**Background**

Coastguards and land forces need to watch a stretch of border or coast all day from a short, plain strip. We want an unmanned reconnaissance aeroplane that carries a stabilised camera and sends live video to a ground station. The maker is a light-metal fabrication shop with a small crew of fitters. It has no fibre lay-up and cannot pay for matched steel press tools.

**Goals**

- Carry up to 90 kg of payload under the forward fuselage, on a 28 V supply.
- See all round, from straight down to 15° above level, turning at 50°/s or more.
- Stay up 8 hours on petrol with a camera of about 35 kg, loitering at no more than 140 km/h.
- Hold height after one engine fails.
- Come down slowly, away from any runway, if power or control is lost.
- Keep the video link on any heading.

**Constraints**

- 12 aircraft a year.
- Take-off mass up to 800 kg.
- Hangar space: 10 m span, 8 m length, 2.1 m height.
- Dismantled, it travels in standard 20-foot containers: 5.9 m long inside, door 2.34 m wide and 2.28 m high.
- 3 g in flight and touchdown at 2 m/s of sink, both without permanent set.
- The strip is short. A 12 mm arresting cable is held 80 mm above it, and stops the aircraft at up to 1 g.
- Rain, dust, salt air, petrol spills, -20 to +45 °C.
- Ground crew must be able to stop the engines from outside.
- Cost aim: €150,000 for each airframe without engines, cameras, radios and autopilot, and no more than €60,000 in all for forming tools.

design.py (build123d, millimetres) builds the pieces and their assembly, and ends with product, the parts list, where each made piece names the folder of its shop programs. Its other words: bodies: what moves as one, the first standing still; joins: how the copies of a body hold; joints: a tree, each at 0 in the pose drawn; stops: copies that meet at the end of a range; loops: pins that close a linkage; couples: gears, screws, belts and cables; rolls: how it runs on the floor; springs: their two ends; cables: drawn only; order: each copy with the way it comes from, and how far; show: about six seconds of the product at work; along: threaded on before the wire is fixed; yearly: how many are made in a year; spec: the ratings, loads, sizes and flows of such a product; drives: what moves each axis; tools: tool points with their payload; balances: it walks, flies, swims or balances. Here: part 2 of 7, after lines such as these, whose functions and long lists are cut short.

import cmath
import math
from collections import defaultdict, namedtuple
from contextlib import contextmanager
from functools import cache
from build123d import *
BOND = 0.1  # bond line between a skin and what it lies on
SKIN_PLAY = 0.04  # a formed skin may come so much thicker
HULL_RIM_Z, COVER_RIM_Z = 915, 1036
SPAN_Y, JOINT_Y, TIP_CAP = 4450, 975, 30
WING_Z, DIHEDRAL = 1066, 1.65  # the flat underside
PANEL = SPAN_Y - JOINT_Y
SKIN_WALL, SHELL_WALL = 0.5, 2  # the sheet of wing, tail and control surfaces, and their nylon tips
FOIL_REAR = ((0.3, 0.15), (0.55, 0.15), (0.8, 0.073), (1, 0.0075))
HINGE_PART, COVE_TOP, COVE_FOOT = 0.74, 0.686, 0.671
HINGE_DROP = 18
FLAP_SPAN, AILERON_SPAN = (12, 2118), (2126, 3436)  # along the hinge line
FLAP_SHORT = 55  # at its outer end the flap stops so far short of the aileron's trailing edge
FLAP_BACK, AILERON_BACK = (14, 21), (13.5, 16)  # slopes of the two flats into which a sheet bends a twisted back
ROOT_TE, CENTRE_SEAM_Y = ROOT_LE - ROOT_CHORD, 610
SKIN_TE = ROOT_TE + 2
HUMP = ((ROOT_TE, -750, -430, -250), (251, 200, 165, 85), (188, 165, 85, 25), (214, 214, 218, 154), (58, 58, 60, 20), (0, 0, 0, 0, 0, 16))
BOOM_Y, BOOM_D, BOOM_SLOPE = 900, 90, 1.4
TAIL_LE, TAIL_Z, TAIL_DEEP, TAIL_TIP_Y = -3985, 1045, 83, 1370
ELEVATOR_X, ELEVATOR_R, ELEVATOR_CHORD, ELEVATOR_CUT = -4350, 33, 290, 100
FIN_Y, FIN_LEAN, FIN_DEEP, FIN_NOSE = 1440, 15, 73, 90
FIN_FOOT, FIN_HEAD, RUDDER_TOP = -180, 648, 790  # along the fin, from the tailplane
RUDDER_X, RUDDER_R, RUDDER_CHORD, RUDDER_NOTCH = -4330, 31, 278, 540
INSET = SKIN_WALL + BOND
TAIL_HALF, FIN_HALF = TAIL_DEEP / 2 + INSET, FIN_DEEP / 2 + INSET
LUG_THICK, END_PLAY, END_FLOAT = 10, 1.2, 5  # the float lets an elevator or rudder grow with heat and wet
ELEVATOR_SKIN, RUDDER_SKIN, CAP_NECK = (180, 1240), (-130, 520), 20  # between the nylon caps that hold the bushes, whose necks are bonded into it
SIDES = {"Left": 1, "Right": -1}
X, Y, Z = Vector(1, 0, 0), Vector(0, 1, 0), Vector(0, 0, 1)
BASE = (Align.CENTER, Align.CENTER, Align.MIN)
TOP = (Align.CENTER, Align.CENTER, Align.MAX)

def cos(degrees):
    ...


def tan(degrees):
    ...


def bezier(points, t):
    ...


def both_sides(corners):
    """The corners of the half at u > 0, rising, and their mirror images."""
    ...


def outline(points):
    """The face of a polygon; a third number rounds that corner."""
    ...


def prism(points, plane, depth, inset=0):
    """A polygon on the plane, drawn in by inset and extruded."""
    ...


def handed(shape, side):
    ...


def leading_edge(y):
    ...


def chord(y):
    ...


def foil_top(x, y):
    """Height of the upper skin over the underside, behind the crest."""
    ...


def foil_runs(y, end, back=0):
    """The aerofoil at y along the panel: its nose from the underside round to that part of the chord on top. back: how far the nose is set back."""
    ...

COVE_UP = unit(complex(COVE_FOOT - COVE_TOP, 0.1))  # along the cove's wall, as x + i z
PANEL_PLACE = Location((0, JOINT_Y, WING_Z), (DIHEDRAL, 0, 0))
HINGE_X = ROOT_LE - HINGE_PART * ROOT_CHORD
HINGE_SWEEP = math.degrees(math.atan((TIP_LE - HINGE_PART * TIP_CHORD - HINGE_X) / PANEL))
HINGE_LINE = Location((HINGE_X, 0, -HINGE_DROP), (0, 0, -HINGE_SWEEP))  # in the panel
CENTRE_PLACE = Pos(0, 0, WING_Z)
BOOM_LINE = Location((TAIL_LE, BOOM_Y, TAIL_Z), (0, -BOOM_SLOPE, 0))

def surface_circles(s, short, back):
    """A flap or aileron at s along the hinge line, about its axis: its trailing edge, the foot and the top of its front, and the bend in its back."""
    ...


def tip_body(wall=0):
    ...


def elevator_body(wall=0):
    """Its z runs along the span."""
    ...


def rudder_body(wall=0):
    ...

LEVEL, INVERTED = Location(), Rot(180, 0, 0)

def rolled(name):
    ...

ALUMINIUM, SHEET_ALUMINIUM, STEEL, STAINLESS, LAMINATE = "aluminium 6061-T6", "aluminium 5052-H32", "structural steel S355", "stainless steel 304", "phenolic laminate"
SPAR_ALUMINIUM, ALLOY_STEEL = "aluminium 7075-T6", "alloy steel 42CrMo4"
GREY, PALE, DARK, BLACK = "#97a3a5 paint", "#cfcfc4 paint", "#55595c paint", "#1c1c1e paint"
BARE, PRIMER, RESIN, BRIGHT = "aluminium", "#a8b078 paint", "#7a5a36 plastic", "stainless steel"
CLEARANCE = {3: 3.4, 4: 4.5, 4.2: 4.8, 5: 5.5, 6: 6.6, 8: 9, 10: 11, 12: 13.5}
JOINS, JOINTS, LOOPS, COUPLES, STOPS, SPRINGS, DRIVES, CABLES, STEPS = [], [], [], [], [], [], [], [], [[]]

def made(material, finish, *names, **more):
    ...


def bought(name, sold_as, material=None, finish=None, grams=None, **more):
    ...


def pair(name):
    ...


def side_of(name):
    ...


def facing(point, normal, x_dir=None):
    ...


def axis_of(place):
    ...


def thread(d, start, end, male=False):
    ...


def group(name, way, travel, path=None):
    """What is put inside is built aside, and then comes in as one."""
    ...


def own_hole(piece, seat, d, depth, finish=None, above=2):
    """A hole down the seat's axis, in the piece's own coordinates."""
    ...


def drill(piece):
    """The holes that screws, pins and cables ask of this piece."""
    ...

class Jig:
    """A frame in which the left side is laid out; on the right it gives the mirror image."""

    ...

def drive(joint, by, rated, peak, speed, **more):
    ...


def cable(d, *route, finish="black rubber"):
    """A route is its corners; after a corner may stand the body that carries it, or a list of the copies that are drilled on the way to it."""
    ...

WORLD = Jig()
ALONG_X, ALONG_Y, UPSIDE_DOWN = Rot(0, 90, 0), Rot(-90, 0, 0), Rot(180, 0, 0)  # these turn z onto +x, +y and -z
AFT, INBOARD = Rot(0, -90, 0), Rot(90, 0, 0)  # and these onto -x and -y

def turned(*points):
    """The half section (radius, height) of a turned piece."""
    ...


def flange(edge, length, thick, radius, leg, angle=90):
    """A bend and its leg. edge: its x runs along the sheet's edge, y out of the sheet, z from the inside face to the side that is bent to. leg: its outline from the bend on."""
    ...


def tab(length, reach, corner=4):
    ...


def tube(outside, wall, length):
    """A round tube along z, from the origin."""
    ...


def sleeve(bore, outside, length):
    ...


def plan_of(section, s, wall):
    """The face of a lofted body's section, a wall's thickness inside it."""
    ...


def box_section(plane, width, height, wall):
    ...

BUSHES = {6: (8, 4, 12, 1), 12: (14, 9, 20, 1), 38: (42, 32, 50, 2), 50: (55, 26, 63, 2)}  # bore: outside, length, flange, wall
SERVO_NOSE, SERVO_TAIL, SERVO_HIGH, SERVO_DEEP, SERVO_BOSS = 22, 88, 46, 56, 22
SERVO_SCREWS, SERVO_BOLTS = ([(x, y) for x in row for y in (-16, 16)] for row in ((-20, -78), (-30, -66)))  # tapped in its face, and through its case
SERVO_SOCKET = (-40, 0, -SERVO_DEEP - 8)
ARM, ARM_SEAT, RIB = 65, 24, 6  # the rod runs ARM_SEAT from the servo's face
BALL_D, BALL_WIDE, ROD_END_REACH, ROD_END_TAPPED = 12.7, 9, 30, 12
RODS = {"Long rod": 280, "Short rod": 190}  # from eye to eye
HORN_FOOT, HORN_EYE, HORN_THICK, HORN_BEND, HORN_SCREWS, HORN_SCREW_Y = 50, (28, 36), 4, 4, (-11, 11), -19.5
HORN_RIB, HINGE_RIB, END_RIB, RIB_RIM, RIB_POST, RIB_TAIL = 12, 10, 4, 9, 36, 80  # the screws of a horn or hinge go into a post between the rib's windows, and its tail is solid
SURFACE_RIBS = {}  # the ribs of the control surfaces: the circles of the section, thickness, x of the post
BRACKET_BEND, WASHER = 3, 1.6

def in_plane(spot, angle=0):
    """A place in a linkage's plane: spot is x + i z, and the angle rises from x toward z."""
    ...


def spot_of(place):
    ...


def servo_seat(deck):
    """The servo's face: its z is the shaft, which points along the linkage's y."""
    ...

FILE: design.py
def fit_servo(jig, name, deck, eye, rod, mount, from_back=False):
    """deck: the shaft's place in the linkage's plane. The arm stands where the rod reaches it from the eye."""
    shaft = spot_of(deck)
    span = eye - shaft
    swing = math.acos((ARM ** 2 + abs(span) ** 2 - RODS[rod] ** 2) / (2 * ARM * abs(span)))
    angle = cmath.phase(span) - swing
    body = f"{name} arm"
    case, output = jig.unit([("Servo case", servo_seat(deck), jig.body), ("Servo output", servo_seat(in_plane(shaft, math.degrees(angle))), body)], axis_of(deck), 90)
    if from_back:
        jig.screws("Cap screw", 5, 65, [servo_seat(deck) * Pos(x, y, -SERVO_DEEP) * UPSIDE_DOWN for x, y in SERVO_BOLTS], [case], mount)
    else:
        jig.screws("Button screw", 5, 14, [servo_seat(deck) * Pos(x, y, RIB) for x, y in SERVO_SCREWS], [mount], case, grip=RIB)
    jig.hinge(body, jig.body, deck.position, Y)
    return case, output, shaft + cmath.rect(ARM, angle)


def fit_rod(jig, name, servo, eye, rod, lever, way=Z, tapped=False):
    """The rod from the servo's arm to the eye of a horn, or to a tapped lever with a washer on it."""
    tip = servo[-1]
    line = in_plane((tip + eye) / 2, math.degrees(cmath.phase(tip - eye))) * ALONG_X
    ends = [line * turn * Pos(0, 0, RODS[rod] / 2) for turn in (Location(), Rot(0, 180, 0))]
    with group(f"{name} rod", jig.way(way), 60):
        jig.of(f"{name} rod").fit(rod, line)
        for end, body in zip(ends, (f"{name} arm", name)):
            jig.of(f"{name} rod").fit("Jam nut", end * Pos(0, 0, -ROD_END_REACH) * UPSIDE_DOWN, axis_of(end), 20)
            jig.unit([("Rod end body", end, f"{name} rod"), ("Rod end ball", end, body)], axis_of(end), 20)
    head = lambda spot: [in_plane(spot) * Pos(0, BALL_WIDE / 2, 0) * ALONG_Y]
    jig.of(f"{name} arm").screws("Button screw", 6, 16, head(tip), [])
    if tapped:
        jig.of(name).fit("Washer", head(eye)[0] * Pos(0, 0, -BALL_WIDE - WASHER), Z, 30)
        jig.of(name).screws("Button screw", 6, 20, head(eye), [], lever)
    else:
        jig.of(name).screws("Cap screw", 6, 25, head(eye), [lever], nut_at=BALL_WIDE + HORN_THICK)
    jig.hinge(f"{name} rod", f"{name} arm", in_plane(tip).position, Y)
    jig.loop((f"{name} rod", name), in_plane(eye).position, Y)


def horn_eye(foot):
    return spot_of(foot * Pos(HORN_EYE[0], 0, HORN_EYE[1]))


def fit_surface_rib(jig, name, place, skin, shape, way, travel):
    """It slides into the skin from one end. Where screws go into it, it is metal."""
    SURFACE_RIBS[name] = shape
    made(*((ALUMINIUM, BARE) if shape[-1] else (LAMINATE, GREY)), name)
    return jig.fit(name, place, way, travel, glue=skin)


def fit_horn(jig, foot, skin, rib):
    horn = jig.fit(f"{jig.hand} horn", foot, Z, 30)
    jig.screws("Button screw", 6, 16, [foot * Pos(x, HORN_SCREW_Y, HORN_THICK) for x in HORN_SCREWS], [horn, skin], rib)
    return horn


def servo_notch(deck):
    """The servo's boss comes in from the skin."""
    spot, slope = spot_of(deck), math.degrees(cmath.phase(spot_of(deck * Pos(1, 0, 0)) - spot_of(deck)))
    with Locations(Pos(spot.real, spot.imag) * Rot(0, 0, slope) * Pos(0, 40)):
        SlotCenterToCenter(80, SERVO_BOSS + 2, 90, mode=Mode.SUBTRACT)


# Blisters over the servo arms, and the hatches that open to both sides of a servo's rib
BLISTERS = {"Wing blister": (52, 90, 1500, 0.125, 32), "Tail blister": (42, 62, None, SKIN_PLAY, 12)}  # radius, hole in the skin, the skin's curve, play, place of the ears
BLISTER_NOSE, BLISTER_TAIL, BLISTER_WALL, EAR_THICK = 80, 48, 2, 3
HATCH, HATCH_THICK, HATCH_HOLE, HATCH_HOLES_Y, HATCH_SCREWS = (120, 260), 1, 90, (-60, 60), (45, 118)
NUT_STRIP, NUT_PLATE = (110, 16, 5), (30, 40, 5)
made("PA12", GREY, *BLISTERS)
made(SHEET_ALUMINIUM, GREY, "Hatch")
made(ALUMINIUM, BARE, "Nut strip", "Nut plate")


def blister_ears(name):
    """The seats of its two screws on the skin."""
    radius, _, curve, _, x = BLISTERS[name]
    along = Pos(0, 0, -curve) * Rot(0, math.degrees(x / curve), 0) * Pos(0, 0, curve) if curve else Pos(x, 0, 0)
    return [along * Rot(0, 0, turn) * Pos(0, radius + 7, 0) for turn in (0, 180)]


@cache
def make_blister(name):
    radius, _, curve, *_ = BLISTERS[name]
    with BuildPart() as blister:
        for ear in blister_ears(name):
            with BuildSketch(Plane(ear * Pos(0, -6, EAR_THICK))):
                SlotCenterToCenter(12, 14, 90)
            extrude(amount=-EAR_THICK - 1)
        for wall, mode in ((0, Mode.ADD), (BLISTER_WALL, Mode.SUBTRACT)):
            with BuildSketch():
                Ellipse(BLISTER_NOSE - wall, radius - wall)
                Rectangle(BLISTER_NOSE, radius, align=Align.MIN, mode=Mode.INTERSECT)
                Rectangle(BLISTER_TAIL, radius - wall, align=(Align.MAX, Align.MIN))
            revolve(axis=Axis.X, mode=mode)
        if curve:
            with Locations((0, 0, -curve)):
                Cylinder(curve, 4 * radius, rotation=(90, 0, 0), mode=Mode.SUBTRACT)
        else:
            split(bisect_by=Plane.XY)
        drill(name)
    return blister.part


def fit_anchor_nuts(jig, name, place, skin, which=slice(2), top=None, lie=LEVEL):
    """Inside the skin, under a blister's ears. top gives the height of a curved skin."""
    for ear in (place * ear for ear in blister_ears(name)[which]):
        x, y, z = ear.position
        jig.fit("Long anchor nut", ear * Pos(0, 0, (top(x, y) - z + BOND / 4 if top else 0) - INSET) * UPSIDE_DOWN * lie, -axis_of(place), 10, glue=skin)


def fit_blister(jig, name, place, skin, under=None):
    """It comes off for the rod's bolt. under: a piece that takes the first screw in place of a nut."""
    jig.hole(skin, place, BLISTERS[name][1], 8, above=8)
    place *= Pos(0, 0, BLISTERS[name][3])
    blister = jig.fit(name, place, Z, 80)
    for ear, tapped in zip(blister_ears(name), (under, None)):
        jig.screws("Button screw", 4, 12, [place * ear * Pos(0, 0, EAR_THICK)], [blister, skin], tapped)


@cache
def make_hatch():
    with BuildPart() as hatch:
        with BuildSketch():
            RectangleRounded(*HATCH, 12)
        extrude(amount=HATCH_THICK)
        drill("Hatch")
    return hatch.part


@cache
def make_nut_strip():
    with BuildPart() as strip:
        Box(*NUT_STRIP)
        drill("Nut strip")
    return strip.part


@cache
def make_nut_plate():
    with BuildPart() as plate:
        Box(*NUT_PLATE)
        drill("Nut plate")
    return plate.part


def fit_nut_strips(jig, place, skin):
    """Inside the skin, where a hatch is to lie."""
    return jig.fit_all("Nut strip", [place * Pos(0, way * HATCH_SCREWS[1], -INSET - NUT_STRIP[2] / 2) for way in (-1, 1)], -axis_of(place), 10, glue=skin)


def fit_hatch(jig, place, skin, strips):
    for y in HATCH_HOLES_Y:
        jig.hole(skin, place * Pos(0, y, 0), HATCH_HOLE, 4)
    hatch = jig.fit("Hatch", place, axis_of(place), 20)
    for way, strip in zip((-1, 1), strips):
        jig.screws("Button screw", 4, 10, [place * Pos(x, way * HATCH_SCREWS[1], HATCH_THICK) for x in (-HATCH_SCREWS[0], HATCH_SCREWS[0])], [hatch, skin], strip)


# ---------------------------------------------------------------- centre wing and booms
SPAR_X, SPAR_Z, SPAR, SPAR_HALF = -202, 84, (70, 120, 5), 962
REAR_SPAR_X, REAR_SPAR_Z, REAR_SPAR, REAR_SPAR_HALF = -690, 49, (50, 50, 5), 844
CENTRE_RIBS_Y, BOOM_RIBS_Y = (300, CENTRE_SEAM_Y), (REAR_SPAR_HALF - RIB / 2, SPAR_HALF - RIB / 2)
CENTRE_WINDOWS = ((-75, 78, 90), (-375, 78, 100), (-505, 70, 84), (-805, 34, 36))  # x, z, diameter
POST_Y, POST_D, PIN_Y = 224, 24, 900
SADDLE_WIDE, SADDLE_BOLTS, SADDLE_FOOT, SADDLE_SHOULDER = 20, (-57, 57), 8, 40  # the bolts stand beside the spar, which has no hole there
BRIDLE_LUGS, BRIDLE_LUG_THICK = {"Front bridle lug": (SPAR_X, SPAR_Z, SPAR, (-300, 120)), "Rear bridle lug": (REAR_SPAR_X, REAR_SPAR_Z, REAR_SPAR, (-690, 120))}, 12  # spar and eye
BRIDLE_D, BRIDLE_HOLE = 5, 20
NUT_BLOCK, CROSS_BEAM = (30, 50, 10), (50, 516, 20)
BOOM_WALL, BOOM_NOSE_X, LINER, NOSE_CONE = 2.8, -305, (84, 3, 1500), (10, 15)  # the liner stiffens the boom where it bends most; lead-in and plug of a nose cone
COLLAR_X, COLLAR_THICK, COLLAR_Z, COLLAR_SLIT, COLLAR_BOLTS_Z, PINCH_Z = (-335, -590), 20, (-56, 63), 3, (-40, 40), 54
DOWEL_D, DOWEL_LONG, DOWEL_Z, DOWEL_DEEP = 10, 20, -25, 10  # a dowel on each side of a collar takes the shear, so the screws only clamp
COLLAR_WIDE = BOOM_RIBS_Y[1] - BOOM_RIBS_Y[0] - RIB
DRAG_PIN, DRAG_PIN_D, DRAG_LAND = (-645, 46), 16, 20  # x and z; its land lies in the end rib
LOOM_X, LOOM_Z, LOOM_RUN_Z = -260, 60, -16
LOOMS_X = (LOOM_X, LOOM_X - 24)  # to the outer wing and to the boom
BOOM_END, SOCKET_END, BOOM_SEAM = 90, -120, 1  # from the tailplane's leading edge; behind the seam the tailplane's socket carries the boom's line on
made(SPAR_ALUMINIUM, PRIMER, "Centre spar", "Centre rear spar", "Boom rib", "End rib", "Spar saddle", *BRIDLE_LUGS)
made(ALUMINIUM, BARE, "Boom collar", "Boom liner", "Wing post", "Saddle post", "Edge strip")
made("PA12", "#303030 plastic", "Boom nose", "Spigot nose", "Tongue nose")
made(LAMINATE, RESIN, "Centre rib")
made(STAINLESS, BRIGHT, "Nut block", "Drag pin")
own_hole("Nut block", Pos(0, 0, NUT_BLOCK[2] / 2), 10, NUT_BLOCK[2] + 3, "tap")
made(SPAR_ALUMINIUM, PALE, "Boom")
bought("Collar dowel", f"ISO2338 {DOWEL_D}x{DOWEL_LONG}", finish=BRIGHT)
CONNECTORS = {"Bulkhead connector": (20, "19 ways of 13 A", 70), "Power connector": (30, "2 ways of 150 A and 2 of 70 A", 160)}  # thread, contacts, grams
for name, (d, ways, grams) in CONNECTORS.items():
    bought(name, f"circular bulkhead connector, {ways}, keyed, with its plug", "aluminium", "#4b5140 paint", grams, threads=[thread(d, Z * 0, -Z * 10, True)])


def foil_face(y, end):
    """The aerofoil inside the skins, back to that part of the chord."""
    def section(s):
        at, runs = foil_runs(s, end, INSET)
        return s, [[at(end, 0), runs[0][0]], *runs]
    return plan_of(section, y, INSET)


@cache
def make_centre_spar():
    with BuildPart() as spar:
        extrude(box_section(Plane.XZ, *SPAR), SPAR_HALF, both=True)
        drill("Centre spar")
    return spar.part


@cache
def make_centre_rear_spar():
    with BuildPart() as spar:
        extrude(box_section(Plane.XZ, *REAR_SPAR), REAR_SPAR_HALF, both=True)
        drill("Centre rear spar")
    return spar.part


def centre_rib(name):
    with BuildPart() as rib:
        with BuildSketch(Plane.XZ):
            add(foil_face(0, 0.94))
            for x, z, (wide, high, _) in ((SPAR_X, SPAR_Z, SPAR), (REAR_SPAR_X, REAR_SPAR_Z, REAR_SPAR))[:1 + (name != "End rib")]:
                with Locations((x, z)):
                    Rectangle(wide + 2 * BOND, high + 2 * BOND, mode=Mode.SUBTRACT)
            for x, z, d in CENTRE_WINDOWS:
                if name == "Centre rib" or all(abs(x - collar) > d / 2 + 20 for collar in COLLAR_X):
                    with Locations((x, z)):
                        Circle(d / 2, mode=Mode.SUBTRACT)
        extrude(amount=RIB / 2, both=True)
        drill(name)
    return rib.part


@cache
def make_centre_rib():
    return centre_rib("Centre rib")


@cache
def make_boom_rib():
    return centre_rib("Boom rib")


@cache
def make_end_rib():
    return centre_rib("End rib")


@cache
def make_boom_collar():
    """Its x points outboard; a screw draws the slit shut."""
    with BuildPart() as collar:
        with BuildSketch(Plane.XZ):
            with Locations((0, sum(COLLAR_Z) / 2)):
                RectangleRounded(COLLAR_WIDE, COLLAR_Z[1] - COLLAR_Z[0], 2)
            Circle(BOOM_D / 2 + 0.1, mode=Mode.SUBTRACT)
            Rectangle(COLLAR_SLIT, BOOM_D, align=(Align.CENTER, Align.MIN), mode=Mode.SUBTRACT)
        extrude(amount=COLLAR_THICK / 2, both=True)
        drill("Boom collar")
    return collar.part


@cache
def make_collar_dowel():
    with BuildPart() as dowel:
        Cylinder(DOWEL_D / 2, DOWEL_LONG, align=BASE)
        chamfer(dowel.edges().filter_by(GeomType.CIRCLE), 1)
    return dowel.part


def boom_station(x):
    return (x - TAIL_LE) / cos(BOOM_SLOPE)


BOOM_LENGTH = round(boom_station(BOOM_NOSE_X)) - BOOM_END


@cache
def make_boom():
    with BuildPart() as boom:
        add(tube(BOOM_D, BOOM_WALL, BOOM_LENGTH))
        drill("Boom")
    return boom.part


@cache
def make_boom_liner():
    with BuildPart() as liner:
        add(tube(*LINER))
        drill("Boom liner")
    return liner.part


@cache
def make_nose_cone(name):
    """It leads a tube into its seat; the loom passes through it."""
    d, bore = (BOOM_D, LINER[0] - 2 * LINER[1]) if name == "Boom nose" else (SPIGOT_D, SPIGOT_D - 2 * SPIGOT_WALL)
    (lead, plug), r, seat = NOSE_CONE, d / 2 - 0.2, bore / 2 - BOND
    with BuildPart() as cone:
        revolve(turned((seat - 3, -plug), (seat, -plug), (seat, 0), (r, 0), (r - lead / 2, lead), (seat - 3, lead)), Axis.Z)
    return cone.part


POSTS = {"Wing post": WING_Z + REAR_SPAR_Z - REAR_SPAR[1] / 2 - COVER_RIM_Z, "Saddle post": WING_Z + SADDLE_FOOT - COVER_RIM_Z}


@cache
def make_post(name):
    return sleeve(CLEARANCE[10], POST_D, POSTS[name])


@cache
def make_nut_block():
    with BuildPart() as nut:
        Box(*NUT_BLOCK)
        drill("Nut block")
    return nut.part


@cache
def make_spar_saddle():
    """The fuselage hangs in it from the spar."""
    reach, leg = SADDLE_BOLTS[1] + 13, SPAR[0] / 2 + 11
    with BuildPart() as saddle:
        with BuildSketch(Plane.XZ):
            add(Pos(SPAR_X, 0) * outline(both_sides([(reach, SADDLE_FOOT, 2), (reach, SADDLE_SHOULDER, 2), (leg, SADDLE_SHOULDER, 2), (leg, 2 * SPAR_Z)])))
            add(foil_face(0, 0.94), mode=Mode.INTERSECT)
            with Locations((SPAR_X, SPAR_Z)):
                Rectangle(SPAR[0] + 2 * BOND, SPAR[1] + 2 * BOND, mode=Mode.SUBTRACT)
        extrude(amount=SADDLE_WIDE / 2, both=True)
        drill("Spar saddle")
    return saddle.part


@cache
def make_bridle_lug(name):
    """It goes round its spar, and the parachute's bridle is spliced into its eye."""
    x, z, (wide, high, _), eye = BRIDLE_LUGS[name]
    with BuildPart() as lug:
        with BuildSketch(Plane.XZ):
            with Locations((x, z)):
                RectangleRounded(wide + 32, high + 32, 14)
            add(foil_face(0, 0.94), mode=Mode.INTERSECT)
            SlotCenterPoint(((x + eye[0]) / 2, (z + eye[1]) / 2), eye, 48)
            with Locations((x, z)):
                Rectangle(wide + 2 * BOND, high + 2 * BOND, mode=Mode.SUBTRACT)
            with Locations(eye):
                Circle(8, mode=Mode.SUBTRACT)
        extrude(amount=BRIDLE_LUG_THICK / 2, both=True)
    return lug.part


EDGE_STRIP, EDGE_STRIP_HALF = 10, 850  # a wedge closes the trailing edge between the booms


def edge_strip_section():
    """About its lower rear edge."""
    return [(0, 0), (EDGE_STRIP, 0), *((x, round(foil_top(SKIN_TE + x, 0) - 2 * INSET - BOND, 1)) for x in (EDGE_STRIP, 0))]


@cache
def make_edge_strip():
    with BuildPart() as strip:
        extrude(Plane.XZ * outline(edge_strip_section()), EDGE_STRIP_HALF, both=True)
    return strip.part

@cache
def make_connector(name):
    r = CONNECTORS[name][0] / 2
    with BuildPart() as connector:
        revolve(turned((0, -16), (r - 2, -16), (r - 2, -10), (r, -10), (r, 0), (r + 3, 0), (r + 3, 4), (r + 1, 4), (r + 1, 10), (r + 3.5, 10), (r + 3.5, 26), (r - 2, 40), (0, 40)), Axis.Z)
    return connector.part


def boom_notch():
    """Where the boom comes out of the root skin, seen from above."""
    reach, edge = BOOM_D / 2 + 1.5, []
    for x in range(ROOT_TE - 20, -600, 4):
        inner = foil_top(max(x, ROOT_TE), 0) - SKIN_WALL
        over = max(0, WING_Z + inner - TAIL_Z - (x - TAIL_LE) * tan(BOOM_SLOPE))
        if over < reach - 1.5:
            edge.append((x, over))
    aft, shoulder, nose = edge[0][0], max(x for x, over in edge if not over), edge[-1][0] + 12
    with BuildSketch() as notch:
        with BuildLine():
            Polyline((shoulder, reach), (aft, reach), (aft, -reach), (shoulder, -reach))
            EllipticalCenterArc((shoulder, 0), nose - shoulder, reach, start_angle=-90, arc_size=180)
        make_face()
    return notch.face()


@cache
def make_root_skin(name):
    with BuildPart() as skin:
        add(rolled(name))
        extrude(Pos(0, side_of(name) * BOOM_Y, 0) * boom_notch(), 200, both=True, mode=Mode.SUBTRACT)
    return skin.part


def fit_centre_wing(sills, cross_beams, frame, sources):
    centre = Jig(CENTRE_PLACE)
    jigs = [Jig(CENTRE_PLACE, side) for side in SIDES.values()]
    ribs, saddles, collars, booms = {1: [], -1: []}, {}, {}, {}
    stations = [Pos(boom_station(x), 0, 0) for x in COLLAR_X]
    with group("centre wing", Z, 400):
        spar = centre.fit("Centre spar", Pos(SPAR_X, 0, SPAR_Z))
        centre.fit("Front bridle lug", way=Y, travel=1000, glue=spar)
        for jig in jigs:
            saddles[jig.side] = jig.fit("Spar saddle", Pos(0, POST_Y, 0), Y, 800, glue=spar)
        ribs[1].append(centre.fit("Centre rib", Pos(0, CENTRE_RIBS_Y[0], 0), Y, 700, glue=spar))
        rear = centre.fit("Centre rear spar", Pos(REAR_SPAR_X, 0, REAR_SPAR_Z), Y, 1900, glue=ribs[1][0])
        centre.fit("Rear bridle lug", way=-Y, travel=900, glue=rear)
        for jig in jigs:
            row, boom = ribs[jig.side], Jig(BOOM_LINE, jig.side)
            row += [jig.fit("Centre rib", Pos(0, y, 0), Y, 700, glue=[spar, rear]) for y in CENTRE_RIBS_Y[len(row):]]
            row.append(jig.fit("Boom rib", Pos(0, BOOM_RIBS_Y[0], 0), Y, 200, glue=[spar, rear]))
            for x in LOOMS_X:
                jig.grommet(Pos(x, BOOM_RIBS_Y[0] - RIB / 2, LOOM_Z) * INBOARD, row[-1:])
            collars[jig.side] = boom.fit_all("Boom collar", [at * Rot(0, 0, 90) for at in stations], Y, 200)
            row.append(jig.fit("End rib", Pos(0, BOOM_RIBS_Y[1], 0), Y, 50, glue=spar))
            for at, collar in zip(stations, collars[jig.side]):  # the outer ear stays free, to clamp
                for turn, rib, heights in ((INBOARD, row[-2], COLLAR_BOLTS_Z), (ALONG_Y, row[-1], COLLAR_BOLTS_Z[:1])):
                    boom.screws("Cap screw", 8, 25, [at * Pos(0, 0, z) * turn * Pos(0, 0, COLLAR_WIDE / 2 + RIB) for z in heights], [rib], collar)
                    face = at * Pos(0, 0, DOWEL_Z) * turn * Pos(0, 0, COLLAR_WIDE / 2)
                    boom.hole(rib, face * Pos(0, 0, RIB), DOWEL_D, RIB + 2, "ream")
                    boom.hole(collar, face, DOWEL_D, DOWEL_DEEP + 2, "ream")
                    boom.fit("Collar dowel", face * Pos(0, 0, -DOWEL_DEEP), axis_of(face), DOWEL_LONG + 5, press=[rib, collar])
            jig.fit("Nut block", Pos(SPAR_X, PIN_Y, SPAR_Z + (SPAR[1] + NUT_BLOCK[2]) / 2), Z, 50, glue=spar)
            socket = Pos(LOOM_X, SPAR_HALF, LOOM_Z) * ALONG_Y
            jig.hole(row[-1], socket, 20, RIB + 3, "tap")
            jig.fit("Bulkhead connector", socket, Y, 30)
        lower = centre.fit("Centre lower skin", way=-Z, travel=200, glue=ribs[1] + ribs[-1])
        strip = centre.fit("Edge strip", Pos(SKIN_TE, 0, INSET), Z, 50, glue=lower)
        mast, run_z = Pos(VENT_X, VENT_MAST_Y, -BOND) * UPSIDE_DOWN, CENTRE_WINDOWS[1][1]
        centre.hole(lower, mast, 8.5, 6)
        centre.fit("Drain", mast, -Z, 30, glue=lower)
        centre.grommet(Pos(VENT_X, VENT_Y, -BOND / 2) * UPSIDE_DOWN, [lower])
        hose(Vector(VENT_X, VENT_Y, TANK_TOP + VENT_BARB), centre.point(VENT_X, VENT_Y, run_z), centre.point(VENT_X, VENT_MAST_Y, run_z), centre(mast * Pos(0, 0, -14)).position)
        hump = centre.shell("Hump skin", 300, glue=[lower, strip, *ribs[1][:2], *ribs[-1][:2]])
        feet = [("Saddle post", SPAR_X + x, SADDLE_SHOULDER, 90) for x in SADDLE_BOLTS] + [("Wing post", REAR_SPAR_X, REAR_SPAR_Z - REAR_SPAR[1] / 2 + REAR_SPAR[2], 80)]  # post, x, seat and length of the bolt
        carrier = lambda post, side: saddles[side] if post == "Saddle post" else rear
        for jig in jigs:
            centre.fit(f"{jig.hand} root skin", way=Z, travel=300, glue=[lower, strip, *ribs[jig.side][1:]])
            for post, x, *_ in feet:
                jig.fit(post, Pos(x, POST_Y, COVER_RIM_Z - WING_Z), -Z, 60, glue=carrier(post, jig.side))
    for jig in jigs:
        for (post, x, z, length), under in zip(feet, cross_beams):
            head = Pos(x, POST_Y, z)
            jig.hole(lower, Pos(x, POST_Y, 0) * UPSIDE_DOWN, POST_D + 2, 4)
            jig.hole([rear, hump] if post == "Wing post" else hump, head * Pos(0, 0, 200), 19, 190)
            jig.screws("Cap screw", 10, length, [head], [carrier(post, jig.side), sills[jig.side]], under)
        boom, nose = Jig(BOOM_LINE, jig.side), Pos(BOOM_END + BOOM_LENGTH, 0, 0)
        with group(f"{jig.hand} boom", boom.way(-X), 820):
            tube_copy = boom.fit("Boom", Pos(BOOM_END, 0, 0) * ALONG_X)
            liner = boom.fit("Boom liner", nose * AFT, X, LINER[2] + 20, glue=tube_copy)
            boom.fit("Boom nose", nose * ALONG_X, X, 30, glue=liner)
        for at, collar in zip(stations, collars[jig.side]):
            pinch, cross = (at * Pos(0, COLLAR_WIDE / 2, z) * ALONG_Y for z in (PINCH_Z, 0))
            for head, length, thread_from, tapped in ((pinch, 80, COLLAR_WIDE / 2, 28), (cross, 110, COLLAR_WIDE - 18, 20))[:1 + (at is stations[0])]:
                boom.hole(ribs[jig.side][-1], head * Pos(0, 0, RIB + 1), 15, RIB + 2)
                boom.hole(collar, head, CLEARANCE[8], COLLAR_WIDE / 2)
                boom.hole(collar, head * Pos(0, 0, -thread_from), 8, tapped, "tap", above=0)
                boom.screws("Cap screw", 8, length, [head], [tube_copy, liner] * (head is cross))
            JOINS.append([collar, tube_copy, "clamp"])
        fit_panel(Jig(PANEL_PLACE, jig.side), spar, lower, ribs[jig.side][-1])
        x, source = LOOMS_X[1], sources[jig.side]
        up = lambda y, z: [*source, jig.point(540, y, LOOM_RUN_Z), jig.point(x, y, LOOM_RUN_Z), [frame], jig.point(x, y, z), [lower]]
        cable(8, *up(70, SPAR_Z), jig.point(x, 400, SPAR_Z), ribs[jig.side][:1], jig.point(LOOM_X, 540, LOOM_Z), jig.point(LOOM_X, SPAR_HALF - 16, LOOM_Z), ribs[jig.side][1:3])
        booms[jig.side] = tube_copy, [*up(100, LOOM_Z), jig.point(x, BOOM_Y, LOOM_Z), ribs[jig.side][:3]]
    return booms, hump


def hump_edge(x):
    """Where the flat top of the hump ends."""
    u = 0.5
    for _ in range(60):
        u += (x - bezier(HUMP[0], u)) / 900
    _, _, shoulder, top, blend, _ = (bezier(line, u) for line in HUMP)
    return Vector(x, shoulder - blend, top)


def fit_bridle(hump, cover_copy):
    """Four legs of 25 kN run from the canister to the spars, ahead of the centre of gravity and behind it. They lie taped on the hump, and tear free"""
    out_x, lift, canister = ROOT_TE - 80, Z * (BRIDLE_D / 2 + 1), UPPER_TRAY_Z + TRAY_THICK + UNITS["Parachute"].size[2]
    for centre in (Jig(CENTRE_PLACE, side) for side in SIDES.values()):
        out = hump_edge(ROOT_TE) + X * (out_x - ROOT_TE)
        centre.hole(cover_copy, Pos(out + X * 6), BRIDLE_HOLE, 6)
        for *_, (x, z) in BRIDLE_LUGS.values():
            down = hump_edge(x - 50)
            centre.hole(hump, Pos(down - X * 6), BRIDLE_HOLE, 12, above=6)
            route = [(out_x, out.Y, canister - WING_Z), out + lift, *(hump_edge(at) + lift for at in range(ROOT_TE, x - 80, 40)), down + lift, (down.X, down.Y, z), (x, 18, z), (x, 0, z)]
            cable(BRIDLE_D, *(centre.point(spot) for spot in route), finish=GREY)


# ---------------------------------------------------------------- outer wings
TONGUE, TONGUE_SPAN, TONGUE_NOSE = (59, 107, 6), (415, 1675), (25, 20, 0.3)  # the nose's lead-in, its plug and the plug's play
# The pads are rails over the tongue's webs, so that the spar's flanges take the wing's bending right beside their own webs, and not across their span.
WEAR_PAD, WEAR_PAD_X, WEAR_PADS_Y = (8, 100, 0.5), 25, (470, 910)  # they take up the tongue's play in the spar
# The shim under each pad is peeled from 1.5 to suit the gauged bore of its own spar, and leaves 0.1 of play a side; this takes up 0.7 a side either way.
PAD_PLAY, SHIM_BOND = 0.1, 0.05
PAD_SHIM = (SPAR[1] - 2 * SPAR[2] - TONGUE[1]) / 2 - PAD_PLAY - WEAR_PAD[2] - 2 * SHIM_BOND
BOLT_SHIM = (CLEARANCE[10], 22, PAD_SHIM + SHIM_BOND + WEAR_PAD[2])  # over each end of the sleeve, it takes only the squeeze of the wing's bolt
WEB_X = SPAR_X - TONGUE[0] / 2 - BOND
PACKER = (12, 320, 10)  # between the spar's flanges and the skins, in every bay
CHANNEL_THICK, CHANNEL_BEND, CHANNEL_WIDE, CHANNEL_MARGIN = 5, 19, (75, 48), INSET + PACKER[2] + BOND  # its flanges taper from root to tip
CHANNEL_SPAN = (3, PANEL - TIP_CAP - 2)
WING_RIBS = {f"Wing rib {k + 1}": y for k, y in enumerate((9, 340, 680, 1080, 1480, 1860, 2230, 2590, 3010, PANEL - TIP_CAP - BOND - RIB / 2))}
WING_RIB_THICK = {name: 4 if TONGUE_SPAN[1] - JOINT_Y < y < PANEL - 2 * TIP_CAP else RIB for name, y in WING_RIBS.items()}  # thinner between the tongue and the tip
HINGE_SPAR, HINGE_SPAR_X, HINGE_SPAR_SPAN = (40, 25, 2), 134, (24, 3400)  # along the hinge line
BRACKET_THICK, BRACKET_FOOT, BRACKET_EYE = 3, 44, 9
FIXED_THICK, FIXED_FOOT, FIXED_SCREWS, FIXED_SCREW_Y = 4, (48, 19), (-11, 11), 14.5  # the fixed brackets, which are bent to a radius of their thickness
NUT_BAR = (35, 40, 10)  # in the hinge spar, over each of them
STRINGER, STRINGER_PARTS = (20, 10, 1), (0.41, 0.51, 0.61)  # they stiffen the upper skin at these parts of the chord
STRINGER_LONG, STRINGER_STARTS = 1240, (13, 1430)  # the flap's servo lies between them
MOVING_FOOT_X, MOVING_FOOT_Y, MOVING_SCREWS = -42, -14.2, (-9, 9)
PIN_SHOULDERS, PIN_THREAD = {"Hinge pin": 4.5, "Sliding pin": 12}, 12  # one hinge locates a surface, and the others let it grow with heat and wet
Surface = namedtuple("Surface", "span short back hinges rod_at shaft_x horn_x swing torque speed")
SURFACES = {"flap": Surface(FLAP_SPAN, FLAP_SHORT, FLAP_BACK, {"root": 65, "middle": 975, "tip": 1988}, 1348, 218, -40, (-40, 0), 48, 20),
            "aileron": Surface(AILERON_SPAN, 0, AILERON_BACK, {"root": 2370, "tip": 3265}, 2837, 232, -62, (-20, 20), 45, 90)}
LOCATING = {"flap": "middle", "aileron": "root"}
WEEP_D, WEEP_IN = 4, (24, 25)  # two holes vent and drain each closed surface: so far from its trailing edge and its ends
SHAFT_DEPTH = 31  # under the upper skin
WING_HATCH = Pos(220, RIB / 2 - ARM_SEAT, HINGE_DROP) * UPSIDE_DOWN
TIP_LAMP = (-300, 62)
PROBE_PLACE, PROBE_DROP, PROBE_LENGTH, PROBE_PLUG_Y = Pos(-380, 175, 0) * UPSIDE_DOWN, 110, 260, 24  # under the left wing, outside the slipstream
bought("Air data probe", "heated pitot-static probe on its mast, with pressure sensors and digital output, 28 V 60 W", STAINLESS, BRIGHT, 320)
made(STAINLESS, BRIGHT, "Wear pad")
bought("Pad shim", "laminated stainless shim {} x {} x 1.5, peeled to measure in layers of 0.05".format(*WEAR_PAD), STAINLESS, BRIGHT, 5)
bought("Bolt shim", "laminated stainless shim washer {} x {} x 2, peeled to measure in layers of 0.05".format(*BOLT_SHIM), STAINLESS, BRIGHT, 3)
made(SPAR_ALUMINIUM, PRIMER, "Tongue")
made(ALUMINIUM, PRIMER, *pair("wing spar"), *pair("hinge spar"))
made(ALUMINIUM, BARE, "Tongue sleeve", "Wing rib 1", "Nut bar", "Stringer")
made(LAMINATE, RESIN, *list(WING_RIBS)[1:], "Flap servo rib", "Aileron servo rib", "Spar packer")
made("PA6", GREY, *pair("wing tip"))
made(STAINLESS, GREY, *pair("fixed bracket"), *pair("moving bracket"))
for name, shoulder in PIN_SHOULDERS.items():
    bought(name, f"shoulder screw 6 x {shoulder}, M5, stainless", STAINLESS, BRIGHT, round(4 + shoulder / 4.5, 1), threads=[thread(5, -Z * shoulder, -Z * (shoulder + PIN_THREAD), True)])
for colour, tint in (("Red", "#c0281e"), ("Green", "#1e9e96"), ("White", "#e8e8e0"), ("Amber", "#f08020")):
    bought(f"{colour} lamp", f"LED position lamp 28 V 3 W, {colour.lower()}", "polycarbonate", f"{tint} plastic", 45)


def channel_edges(y):
    """Underside and top of the outer spar."""
    return CHANNEL_MARGIN, 0.15 * chord(y) - CHANNEL_MARGIN


def channel_wide(y):
    return CHANNEL_WIDE[0] + (CHANNEL_WIDE[1] - CHANNEL_WIDE[0]) * y / PANEL


@cache
def make_wing_spar(name):
    bend, back = CHANNEL_THICK + CHANNEL_BEND, WEB_X - CHANNEL_THICK
    low, high = ([Vector(back, y, channel_edges(y)[k] + way * bend) for y in CHANNEL_SPAN] for k, way in ((0, 1), (1, -1)))
    with BuildPart() as spar:
        extrude(Face(Wire.make_polygon([*low, *high[::-1]])), CHANNEL_THICK, X)
        for start, end in (low, high[::-1]):
            length = (end - start).length
            leg = [(0, 0), (length, 0), (length, channel_wide(end.Y) - bend, 4), (0, channel_wide(start.Y) - bend, 4)]
            add(flange(facing(start, -X, end - start), length, CHANNEL_THICK, CHANNEL_BEND, leg))
        if side_of(name) < 0:
            mirror(about=Plane.XZ, mode=Mode.REPLACE)
    return spar.part


@cache
def make_tongue():
    with BuildPart() as tongue:
        extrude(box_section(Plane.YZ, *TONGUE), TONGUE_SPAN[1] - TONGUE_SPAN[0])
        drill("Tongue")
    return tongue.part


@cache
def make_tongue_nose():
    """It leads the tongue into the spar."""
    (wide, high, wall), (lead, plug, play) = TONGUE, TONGUE_NOSE
    with BuildPart() as nose:
        with BuildSketch():
            RectangleRounded(wide, high, 2)
        extrude(amount=lead, taper=12)
        Box(wide - 2 * (wall + play), high - 2 * (wall + play), plug, align=TOP)
        Box(wide - 2 * wall - 8, high - 2 * wall - 8, 2 * lead + 2, mode=Mode.SUBTRACT)
    return nose.part


@cache
def make_wear_pad(thick=WEAR_PAD[2]):
    """The pad or its shim."""
    with BuildPart() as pad:
        with BuildSketch():
            RectangleRounded(*WEAR_PAD[:2], 2)
        extrude(amount=thick)
    return pad.part


@cache
def make_bolt_shim():
    bore, outside, thick = BOLT_SHIM
    with BuildPart() as shim:
        Cylinder(outside / 2, thick, align=BASE)
        Hole(bore / 2)
    return shim.part


@cache
def make_spar_packer():
    with BuildPart() as packer:
        Box(*PACKER, align=BASE)
    return packer.part


def packer_places():
    """On the flat of both flanges, as near to the skin's crest as that allows."""
    stations, (low, _) = list(WING_RIBS.values()), channel_edges(0)
    slope = math.degrees(math.atan((channel_edges(PANEL)[1] - channel_edges(0)[1]) / PANEL))
    for y in ((a + b) / 2 for a, b in zip(stations, stations[1:])):
        x = min(leading_edge(y) - FOIL_REAR[0][0] * chord(y), WEB_X - CHANNEL_THICK - CHANNEL_BEND - PACKER[0] / 2)
        yield Pos(x, y, low - BOND) * UPSIDE_DOWN
        yield Location((x, y, channel_edges(y)[1] + BOND / 2), (slope, 0, 0))


@cache
def make_tongue_sleeve():
    """The wing's bolt clamps through it."""
    return sleeve(CLEARANCE[10], 22, TONGUE[1] - 2 * TONGUE[2] - 2 * BOND)


@cache
def make_hinge_spar(name):
    with BuildPart() as spar:
        extrude(box_section(Plane.XZ, *HINGE_SPAR), (HINGE_SPAR_SPAN[1] - HINGE_SPAR_SPAN[0]) / 2, both=True)
        drill(name)
    return spar.part


@cache
def make_nut_bar():
    with BuildPart() as bar:
        Box(*NUT_BAR, align=BASE)
        drill("Nut bar")
    return bar.part


@cache
def make_stringer():
    """Its x points at the skin."""
    with BuildPart() as stringer:
        extrude(box_section(Plane.XY, *STRINGER), STRINGER_LONG)
    return stringer.part


def stringer_place(part, y):
    """A part of the chord runs straight along the skin."""
    skin = lambda part, y: Vector(x := leading_edge(y) - part * chord(y), y, foil_top(x, y))
    along = (skin(part, PANEL) - skin(part, 0)).normalized()
    normal = (skin(part - 0.001, y) - skin(part + 0.001, y)).cross(along).normalized()
    return facing(skin(part, y) - normal * (INSET + 0.02 + STRINGER[0] / 2), along, normal)


def on_stringer(start, y):
    return start < y < start + STRINGER_LONG


def fixed_hinges(kind):
    """Each hinge of a surface: its pin, and the place of its fixed bracket."""
    for where, s in SURFACES[kind].hinges.items():
        pin = "Hinge pin" if where == LOCATING[kind] else "Sliding pin"
        yield pin, Pos(0, s + (PIN_SHOULDERS[pin] - PIN_SHOULDERS["Hinge pin"]) / 2, 0)


def on_hinge(x, s):
    """x and y in the panel of a point beside the hinge line."""
    point = (HINGE_LINE * Pos(x, s, 0)).position
    return point.X, point.Y


def cove(y):
    """What lies behind a rib: the cove, its wall and the bond line."""
    c = chord(y)
    foot = complex(leading_edge(y) - COVE_FOOT * c + INSET / COVE_UP.imag)
    points = (foot + 0.032 * c, foot + COVE_UP * 0.032 * c, foot + COVE_UP * 200, foot + 200j - 200, foot - 200)
    return outline([(p.real, p.imag) for p in points])


@cache
def make_wing_rib(name):
    y = WING_RIBS[name]
    c, (low, high), wide = chord(y), channel_edges(y - RIB / 2), channel_wide(y - RIB / 2)
    at = lambda part: leading_edge(y) - part * c
    with BuildPart() as rib:
        with BuildSketch(Plane.XZ):
            add(foil_face(y + RIB / 2, 0.72))
            add(cove(y + RIB / 2), mode=Mode.SUBTRACT)
            with Locations((WEB_X - wide / 2, (low + high) / 2)):
                Rectangle(wide + 2 * BOND, high - low + 2 * BOND, mode=Mode.SUBTRACT)
            if y < TONGUE_SPAN[1] - JOINT_Y:
                with Locations((SPAR_X, SPAR_Z / cos(DIHEDRAL) - y * tan(DIHEDRAL))):
                    Rectangle(TONGUE[0] + 2 * BOND, TONGUE[1] + 0.5, mode=Mode.SUBTRACT)
            if HINGE_SPAR_SPAN[0] < y < HINGE_SPAR_SPAN[1]:
                with Locations((HINGE_X + y * tan(HINGE_SWEEP) + HINGE_SPAR_X / cos(HINGE_SWEEP), INSET)):
                    Rectangle(HINGE_SPAR[0] + 1, 2 * (HINGE_SPAR[1] + BOND), mode=Mode.SUBTRACT)
            for place in (stringer_place(part, y) for part in STRINGER_PARTS if any(on_stringer(start, y) for start in STRINGER_STARTS)):
                up = Plane(place).x_dir
                with Locations(Pos(place.position.X, place.position.Z) * Rot(0, 0, math.degrees(math.atan2(up.Z, up.X))) * Pos(5, 0)):
                    Rectangle(STRINGER[0] + 10 + 2 * BOND, STRINGER[1] + 4 * BOND, mode=Mode.SUBTRACT)
            for x, d in ((at(0.11), 0.075 * c), (WEB_X - wide - 0.09 * c, 0.085 * c))[:1 + (y < HINGE_SPAR_SPAN[1])]:
                with Locations((x, 0.068 * c)):
                    Circle(round(d / 2), mode=Mode.SUBTRACT)
        extrude(amount=WING_RIB_THICK[name] / 2, both=True)
        drill(name)
    return rib.part


def wing_top(x, s):
    """The upper skin over the hinge axis."""
    return foil_top(*on_hinge(x, s)) + HINGE_DROP


def wing_deck(surface):
    """The servo's shaft, square to the skin above it."""
    x, s = surface.shaft_x, surface.rod_at
    slope = math.degrees(math.atan((wing_top(x + 1, s) - wing_top(x - 1, s)) / 2))
    return in_plane(complex(x, wing_top(x, s)), slope) * Pos(0, 0, -SHAFT_DEPTH)


@cache
def make_servo_rib(name):
    """Square to the hinge line, about the hinge axis."""
    surface = SURFACES[name.split()[0].lower()]
    s, floor = surface.rod_at - ARM_SEAT + RIB, HINGE_DROP + INSET
    aft, front = HINGE_SPAR_X - HINGE_SPAR[0] / 2 - 12, surface.shaft_x + 50
    top = [(x, wing_top(x, s) - INSET - 0.03) for x in (front + (aft - front) * k / 6 for k in range(7))]
    with BuildPart() as rib:
        with BuildSketch(Plane.XZ):
            with BuildLine():
                Spline(*top)
                Polyline(top[-1], (aft, floor), (front, floor), top[0])
            make_face()
            with Locations((HINGE_SPAR_X, floor)):
                Rectangle(HINGE_SPAR[0] + 2 * BOND, 2 * (HINGE_SPAR[1] + BOND), mode=Mode.SUBTRACT)
            servo_notch(wing_deck(surface))
        extrude(amount=RIB / 2, both=True)
        drill(name)
    return rib.part


@cache
def make_wing_tip(name):
    with BuildPart() as tip:
        add(handed(tip_body(), side_of(name)))
        add(handed(tip_body(SHELL_WALL), side_of(name)), mode=Mode.SUBTRACT)
        drill(name)
    return tip.part


@cache
def make_lamp(name):
    with BuildPart() as lamp:
        revolve(turned((0, -14), (6, -14), (6, 0), (19, 0), (19, 4), (14, 4), (14, 30, 13), (0, 30)), Axis.Z)
    return lamp.part


def fit_lamp(jig, colour, seat, skin):
    jig.hole(skin, seat, 12.5, 6)
    jig.fit(f"{colour} lamp", seat * Pos(0, 0, BOND), axis_of(seat), 40, glue=skin)
    return jig(seat * Pos(0, 0, BOND - 14)).position


@cache
def make_bracket(name):
    """About the hinge axis; the fixed blade lies at y > 0 and the moving one behind its bush."""
    fixed = "fixed" in name
    thick, bend, (foot, reach) = (FIXED_THICK, FIXED_THICK, FIXED_FOOT) if fixed else (BRACKET_THICK, BRACKET_BEND, (BRACKET_FOOT, 15))
    r, half, top = BRACKET_EYE, foot / 2, HINGE_DROP - thick - bend
    x = HINGE_SPAR_X if fixed else MOVING_FOOT_X
    way = math.copysign(1, x)
    face = thick if fixed else -BUSHES[6][3] - 0.2 - thick
    with BuildPart() as bracket:
        with BuildSketch(Plane.XZ.offset(-face)):
            belly, waist = ([(45, -14), (x - half, -18)], [(x - half, top - 5), (45, 2)]) if fixed else ([], [(x + half, top - 5)])
            Polygon((0, -r), *belly, (x + way * half, top - 12), (x + way * half, top), (x - way * half, top), *waist, (0, r if fixed else 6), align=None)
            Circle(r)
        extrude(amount=way * thick)
        add(flange(facing((x + way * half, face, top), Y * way, -X * way), foot, thick, bend, tab(foot, reach)))
        if side_of(name) < 0:
            mirror(about=Plane.XZ, mode=Mode.REPLACE)
        drill(name)
    return bracket.part


@cache
def make_hinge_pin(name):
    shoulder = PIN_SHOULDERS[name]
    with BuildPart() as pin:
        revolve(turned((0, 4), (5, 4), (5, 0), (2.98, 0), (2.98, -shoulder), (2.5, -shoulder), (2.5, -shoulder - PIN_THREAD), (0, -shoulder - PIN_THREAD)), Axis.Z)
        with BuildSketch(Plane.XY.offset(4)):
            RegularPolygon(1.5, 6, major_radius=False)
        extrude(amount=-2.5, mode=Mode.SUBTRACT)
    return pin.part


@cache
def make_drag_pin():
    """It bears on a short land, since the dihedral tilts it."""
    r = DRAG_PIN_D / 2 - 0.06
    with BuildPart() as pin:
        revolve(turned((0, -8), (4.5, -8), (5.02, -7), (5.02, 0), (11, 0), (11, 3), (r, 3), (r, DRAG_LAND + 2), (r - 0.3, DRAG_LAND + 6), (5, 30), (0, 30)), Axis.Z)
    return pin.part


@cache
def make_air_data_probe():
    """Its flange is z = 0, and its mouth looks along x."""
    with BuildPart() as probe:
        with BuildSketch():
            with Locations((0, PROBE_PLUG_Y / 2)):
                RectangleRounded(NUT_STRIP[0], PROBE_PLUG_Y + 28, 10)
        extrude(amount=2)
        with BuildSketch():
            Ellipse(22, 5)
        extrude(amount=PROBE_DROP)
        with Locations((0, PROBE_PLUG_Y, 0)):
            Cylinder(5, 14, align=TOP)
        with BuildSketch(Plane.XY.offset(PROBE_DROP)):
            add(outline([(-30, 0), (-30, 7, 5), (PROBE_LENGTH - 25, 7), (PROBE_LENGTH, 3), (PROBE_LENGTH, 2), (PROBE_LENGTH - 40, 2), (PROBE_LENGTH - 40, 0)]))
        revolve(axis=Axis((0, 0, PROBE_DROP), X))
        with Locations((PROBE_LENGTH - 80, 0, PROBE_DROP)):
            Cylinder(0.75, 20, rotation=(90, 0, 0), mode=Mode.SUBTRACT)
        drill("Air data probe")
    return probe.part


def circles_of(surface, s):
    return surface_circles(s, surface.short, surface.back)


def horn_foot(surface):
    """On the forward flat of a flap's or aileron's back."""
    (centre, radius), slope = circles_of(surface, surface.rod_at - 33)[2], surface.back[0]
    high = centre.imag + radius / cos(slope) + (surface.horn_x - centre.real) * tan(slope)
    return in_plane(complex(surface.horn_x, high + BOND), slope)


def fit_surface_ribs(jig, kind, skin):
    """The skin tapers, so they go in from its root, the outermost first."""
    surface, ribs = SURFACES[kind], {}
    root, tip = surface.span
    rows = [(tip - END_RIB / 2, "tip rib", END_RIB, None), (root + END_RIB / 2, "root rib", END_RIB, None), (surface.rod_at + HORN_SCREW_Y, "horn hard point", HORN_RIB, surface.horn_x),
            *((s + MOVING_FOOT_Y, f"{where} hard point", HINGE_RIB, MOVING_FOOT_X) for where, s in surface.hinges.items())]
    for s, name, thick, post in sorted(rows, reverse=True):
        ribs[name] = fit_surface_rib(jig, f"{kind.title()} {name}", Pos(0, s, 0), skin, (circles_of(surface, s + thick / 2), thick, post), -Y, round(s - root) + 20)
    return ribs


def wing_blister(surface):
    """On the upper skin, about the hinge axis."""
    x, s = surface.shaft_x + 4, surface.rod_at - 4
    normal = Vector(wing_top(x - 1, s) - wing_top(x + 1, s), wing_top(x, s - 1) - wing_top(x, s + 1), 2)
    return facing((x, s, wing_top(x, s)), normal, Y.cross(normal))

def fit_panel(panel, centre_spar, centre_skin, end_rib):
    hand, hinge, centre = panel.hand, panel * HINGE_LINE, Jig(CENTRE_PLACE, panel.side)
    names = {kind: f"{hand.lower()} {kind}" for kind in SURFACES}
    planes = {kind: hinge * Pos(0, surface.rod_at, 0) for kind, surface in SURFACES.items()}
    with group(f"{hand} wing", centre.way(Y), 620):
        spar = panel.fit(f"{hand} wing spar")
        ribs = [panel.fit(name, Pos(0, y, 0), Y, PANEL + 50 - y, glue=spar) for name, y in WING_RIBS.items()]
        tongue = centre.fit("Tongue", Pos(SPAR_X, TONGUE_SPAN[0], SPAR_Z) * Rot(0, 0, 90), -Y, 800, glue=[spar, *ribs[:3]])
        centre.fit("Tongue sleeve", Pos(SPAR_X, PIN_Y, SPAR_Z - TONGUE[1] / 2 + TONGUE[2] + BOND), -Y, 520, glue=tongue)
        centre.fit("Tongue nose", Pos(SPAR_X, TONGUE_SPAN[0], SPAR_Z) * INBOARD, -Y, 30, glue=tongue)
        for face in (Rot(0, 0, 0), Rot(0, 180, 0)):
            flange_face = Pos(SPAR_X, 0, SPAR_Z) * face * Pos(0, 0, TONGUE[1] / 2 + SHIM_BOND)
            centre.fit("Bolt shim", flange_face * Pos(0, PIN_Y, 0), axis_of(face), 10, glue=tongue)
            for seat in (flange_face * Pos(way * WEAR_PAD_X, y, 0) for y in WEAR_PADS_Y for way in (-1, 1)):
                shim = centre.fit("Pad shim", seat, axis_of(face), 10, glue=tongue)
                centre.fit("Wear pad", seat * Pos(0, 0, PAD_SHIM + SHIM_BOND), axis_of(face), 10, glue=shim)
        packers = [panel.fit("Spar packer", at, axis_of(at), 20, glue=spar) for at in packer_places()]
        stringers = []
        for start in STRINGER_STARTS:
            for place in (stringer_place(part, start) for part in STRINGER_PARTS):
                stringers.append(panel.fit("Stringer", place, Plane(place).x_dir, 40, glue=[rib for rib, y in zip(ribs, WING_RIBS.values()) if on_stringer(start, y)]))
        with group(f"{hand} hinge spar", hinge.way(-Z), 60):
            beam = hinge.fit(f"{hand} hinge spar", Pos(HINGE_SPAR_X, sum(HINGE_SPAR_SPAN) / 2, HINGE_DROP + INSET + HINGE_SPAR[1] / 2), glue=ribs[1:-1])
            floor = Pos(HINGE_SPAR_X, FIXED_SCREW_Y, HINGE_DROP + INSET + HINGE_SPAR[2])
            bars = {kind: [hinge.fit("Nut bar", at * floor, Y, HINGE_SPAR_SPAN[1] + 30 - round(at.position.Y), glue=beam) for _, at in fixed_hinges(kind)] for kind in SURFACES}
        servos, mounts = {}, []
        for kind, surface in SURFACES.items():
            mounts.append(planes[kind].fit(f"{kind.title()} servo rib", Pos(0, RIB / 2 - ARM_SEAT, 0), Z, 200, glue=beam))
            servos[kind] = fit_servo(planes[kind], names[kind], wing_deck(surface), horn_eye(horn_foot(surface)), "Long rod", mounts[-1])
        with group(f"{hand} underside", panel.way(-Z), 200):
            lower = panel.fit(f"{hand} lower skin", glue=[beam, *ribs, *mounts, *packers[::2]])
            strips = {kind: fit_nut_strips(plane, WING_HATCH, lower) for kind, plane in planes.items()}
            if panel.side > 0:
                probe_strip = panel.fit("Nut strip", PROBE_PLACE * Pos(0, 0, -INSET - NUT_STRIP[2] / 2), Z, 10, glue=lower)
        with group(f"{hand} upper side", panel.way(Z), 250):
            upper = panel.fit(f"{hand} upper skin", glue=[lower, *ribs, *mounts, *stringers, *packers[1::2]])
            for surface in SURFACES.values():
                fit_anchor_nuts(hinge, "Wing blister", wing_blister(surface), upper, top=wing_top)
        tip = panel.fit(f"{hand} wing tip", way=Y, travel=50, glue=ribs[-1])
        lamp = fit_lamp(panel, "Red" if panel.side > 0 else "Green", Pos(TIP_LAMP[0], PANEL, TIP_LAMP[1]) * ALONG_Y, tip)
        for kind, surface in SURFACES.items():
            name, plane = names[kind], planes[kind]
            stations, pins = {where: Pos(0, s, 0) for where, s in surface.hinges.items()}, list(fixed_hinges(kind))
            for (_, at), bar in zip(pins, bars[kind]):
                bracket = hinge.fit(f"{hand} fixed bracket", at, -Z, 30)
                seats = [at * Pos(HINGE_SPAR_X + x, FIXED_SCREW_Y, HINGE_DROP - FIXED_THICK) * UPSIDE_DOWN for x in FIXED_SCREWS]
                hinge.screws("Button screw", 6, 20, seats, [bracket, lower, beam], bar, grip=FIXED_THICK + INSET + HINGE_SPAR[2])
                hinge.hole(bracket, at * INBOARD, 5.2, FIXED_THICK + 1)
            moving = hinge.of(name)
            with group(name, hinge.way((-1, 0, -0.2)), 200):
                skin = moving.fit(f"{hand} {kind}")
                hard_points = fit_surface_ribs(moving, kind, skin)
                for s in (surface.span[0] + WEEP_IN[1], surface.span[1] - WEEP_IN[1]):
                    moving.hole(skin, Pos(circles_of(surface, s)[0][0].real + WEEP_IN[0], s, HINGE_DROP) * UPSIDE_DOWN, WEEP_D, SKIN_WALL + 1)
                for where, at in stations.items():
                    foot = at * Pos(MOVING_FOOT_X, MOVING_FOOT_Y, HINGE_DROP)
                    bracket = moving.fit(f"{hand} moving bracket", at, -Z, 30)
                    moving.screws("Button screw", 5, 14, [foot * Pos(x, 0, -BRACKET_THICK) * UPSIDE_DOWN for x in MOVING_SCREWS], [bracket, skin], hard_points[f"{where} hard point"])
                    seat = at * Pos(0, -BUSHES[6][3] - 0.2, 0) * ALONG_Y
                    moving.hole(bracket, seat, BUSHES[6][0], BRACKET_THICK + 1, "ream")
                    moving.fit("Bush 6", seat, Y, 10, press=bracket)
                horn = fit_horn(plane.of(name), horn_foot(surface), skin, hard_points["horn hard point"])
            for pin, at in pins:
                hinge.fasten(pin, [at * Pos(0, -PIN_SHOULDERS[pin], 0) * INBOARD], 30)
                hinge.nuts(5, [at * Pos(0, FIXED_THICK, 0) * ALONG_Y], 15)
            hinge.hinge(name, "airframe", stations[LOCATING[kind]].position, Y, surface.swing)
            fit_rod(plane, name, servos[kind], horn_eye(horn_foot(surface)), "Long rod", horn)
            drive(name, servos[kind][:2], surface.torque, 2 * surface.torque, surface.speed)
            fit_blister(hinge, "Wing blister", wing_blister(surface), upper)
            fit_hatch(plane, WING_HATCH, lower, strips[kind])
        if panel.side > 0:
            probe, plug = panel.fit("Air data probe", PROBE_PLACE, -Z, 30), PROBE_PLACE * Pos(0, PROBE_PLUG_Y, 0)
            panel.hole(lower, plug, 11, 4)
            panel.screws("Button screw", 4, 10, [PROBE_PLACE * Pos(x * HATCH_SCREWS[0], 0, 2) for x in (-1, 1)], [probe, lower], probe_strip)
        pin = Pos(DRAG_PIN[0], WING_RIBS["Wing rib 1"] - RIB / 2, DRAG_PIN[1]) * INBOARD
        panel.hole(ribs[0], pin, 10, RIB + 3, "ream")
        panel.fit("Drag pin", pin, -Y, 20, press=ribs[0])
    centre.hole(end_rib, Pos((CENTRE_PLACE.inverse() * PANEL_PLACE * pin * Pos(0, 0, DRAG_LAND)).position) * ALONG_Y * Pos(0, 0, RIB), DRAG_PIN_D, 3 * RIB, "ream")
    head = Pos(SPAR_X, PIN_Y, SPAR_Z - SPAR[1] / 2) * UPSIDE_DOWN
    centre.hole(centre_skin, Pos(SPAR_X, PIN_Y, 0) * UPSIDE_DOWN, 36, 4)
    centre.screws("Cap screw", 10, 130, [head], [centre_spar, tongue])
    start, run = centre.point(LOOM_X, SPAR_HALF + 40, LOOM_Z), lambda y, z=LOOM_Z: panel.point(LOOM_X, y, z)
    for (kind, surface), z in zip(SURFACES.items(), (LOOM_Z + 9, LOOM_Z - 9)):
        socket = servo_seat(wing_deck(surface)) * Pos(SERVO_SOCKET)
        behind = (HINGE_LINE * Pos(0, surface.rod_at, 0) * socket * Pos(0, 0, -40)).position
        cable(6, start, run(70, z), run(behind.Y - 90, z), panel.point(behind), planes[kind](socket).position)
    if panel.side > 0:
        cable(4, start, run(70), run(plug.position.Y), *(panel(plug * Pos(0, 0, -z)).position for z in (LOOM_Z, 14)))
    cable(4, start, run(90), run(PANEL - 160), panel.point(TIP_LAMP[0], PANEL - 80, TIP_LAMP[1]), lamp, [ribs[-1], tip])


# ---------------------------------------------------------------- tailplane, fins and their surfaces
TAIL_SPARS = {"Tail spar": (-4135, 40, 2), "Tail rear spar": (-4287, 20, 2)}  # x, width, wall
TAIL_BAY = (-4277, -4155)
FAIRING_WALL, FAIRING_LAP = 2.5, 10  # a fairing laps over the tailplane's skins
TAIL_RIBS_Y, ELEVATOR_ROD_Y, RUDDER_ROD_Z = (240, 1150), 680, -57
TAIL_SHAFT_DEPTH, ELEVATOR_SHAFT_X, RUDDER_SHAFT_X, TAIL_HORN_X = 37, 163, 159, -55
SPIGOT_D, SPIGOT_WALL, SPIGOT_LENGTH, SPIGOT_SCREWS = 84, 5, 420, (110, 190)
SOCKET_LENGTH = BOOM_END - BOOM_SEAM - SOCKET_END
PAD, PAD_X, PAD_Z = (194, 72, 10), -4205, 11  # the fin's seat, in the fin's frame
FIN_SPAR_X, FIN_BOX, FIN_WALL, FIN_ROOT_X = -4266, 60, 3, -4110
FIN_BOLTS = [(x, PAD_Z + z) for x in (-4185, -4262) for z in (-12, 12)]
FIN_RIBS = {"Fin foot rib": FIN_FOOT + 8 - END_PLAY - RIB / 2, "Fin servo rib": RUDDER_ROD_Z - ARM_SEAT + RIB / 2, "Fin nose rib": 330, "Fin head rib": FIN_HEAD - RIB / 2}
FIN_SPAR_SPAN = (PAD_Z - FIN_BOX / 2, FIN_HEAD - RIB - BOND)
HINGE_ROD_D, RUDDER_PIN_SPAN, RUDDER_LOCK_Z = 12, (FIN_FOOT - 20, 600), 570
TAIL_HATCH = Pos(sum(TAIL_BAY) / 2 - ELEVATOR_X, RIB / 2 - ARM_SEAT, -TAIL_HALF) * UPSIDE_DOWN
FIN_HATCH, FIN_HATCH_X, FOOT_RIB_SCREWS = (110, 54), -4223.5, (-4280, -4220)
FIN_PANEL, FIN_PANEL_AT, FIN_PORT_AT = (140, 100, 3), (-4200, 98), (-4175, 362)  # on each fin's outer skin: x and z
PORT_COVER = (36, 3)
TAIL_CUT_Y = FIN_Y - (FIN_HALF + PAD[2]) / cos(FIN_LEAN)
made(ALUMINIUM, BARE, *TAIL_SPARS, "Fin servo rib", "Fin pad", "Hinge lug", "Boom spigot", *pair("fin spar"), *pair("fin root"))
made(ALUMINIUM, GREY, "Boom socket", "Fin foot rib", "Elevator axle", "Rudder axle")
made(LAMINATE, RESIN, "Tail rib", "Elevator servo rib", "Fin nose rib", "Fin head rib")
made(SHEET_ALUMINIUM, GREY, "Fin hatch", "Port cover")
CAPS = {"Elevator root": (elevator_body, ELEVATOR_R, ELEVATOR_CHORD, ELEVATOR_SKIN[0], -1), "Elevator tip": (elevator_body, ELEVATOR_R, ELEVATOR_CHORD, ELEVATOR_SKIN[1], 1),
        "Rudder foot": (rudder_body, RUDDER_R, RUDDER_CHORD, RUDDER_SKIN[0], -1), "Rudder head": (rudder_body, RUDDER_R, RUDDER_CHORD, RUDDER_SKIN[1], 1)}  # the seam, and the cap's side of it
made("PA6", GREY, "Rudder head")
made("PA12", GREY, "Elevator root", "Elevator tip", "Rudder foot", *pair("fairing"), "Hinge block", "Fin panel")


def tail_spar(name):
    _, wide, wall = TAIL_SPARS[name]
    with BuildPart() as spar:
        extrude(box_section(Plane.XZ, wide, TAIL_DEEP, wall), FIN_Y, both=True)
        add(prism(both_sides([(TAIL_CUT_Y - z * tan(FIN_LEAN), z) for z in (-50, 50)]), Plane.YZ.offset(-50), 100), mode=Mode.INTERSECT)
        drill(name)
    return spar.part


@cache
def make_tail_spar():
    return tail_spar("Tail spar")


@cache
def make_tail_rear_spar():
    return tail_spar("Tail rear spar")


@cache
def make_fin_pad():
    with BuildPart() as pad:
        with BuildSketch(Plane.XZ):
            RectangleRounded(*PAD[:2], 4)
        extrude(amount=PAD[2] / 2, both=True)
        drill("Fin pad")
    return pad.part


@cache
def make_hinge_lug():
    x, wide, _ = TAIL_SPARS["Tail rear spar"]
    root = x - wide / 2 - ELEVATOR_X
    with BuildPart() as lug:
        with BuildSketch(Plane.XZ):
            add(outline([(root, -28), (root, 28), (-16, 14, 13), (-16, -14, 13)]))
        extrude(amount=LUG_THICK / 2, both=True)
        drill("Hinge lug")
    return lug.part
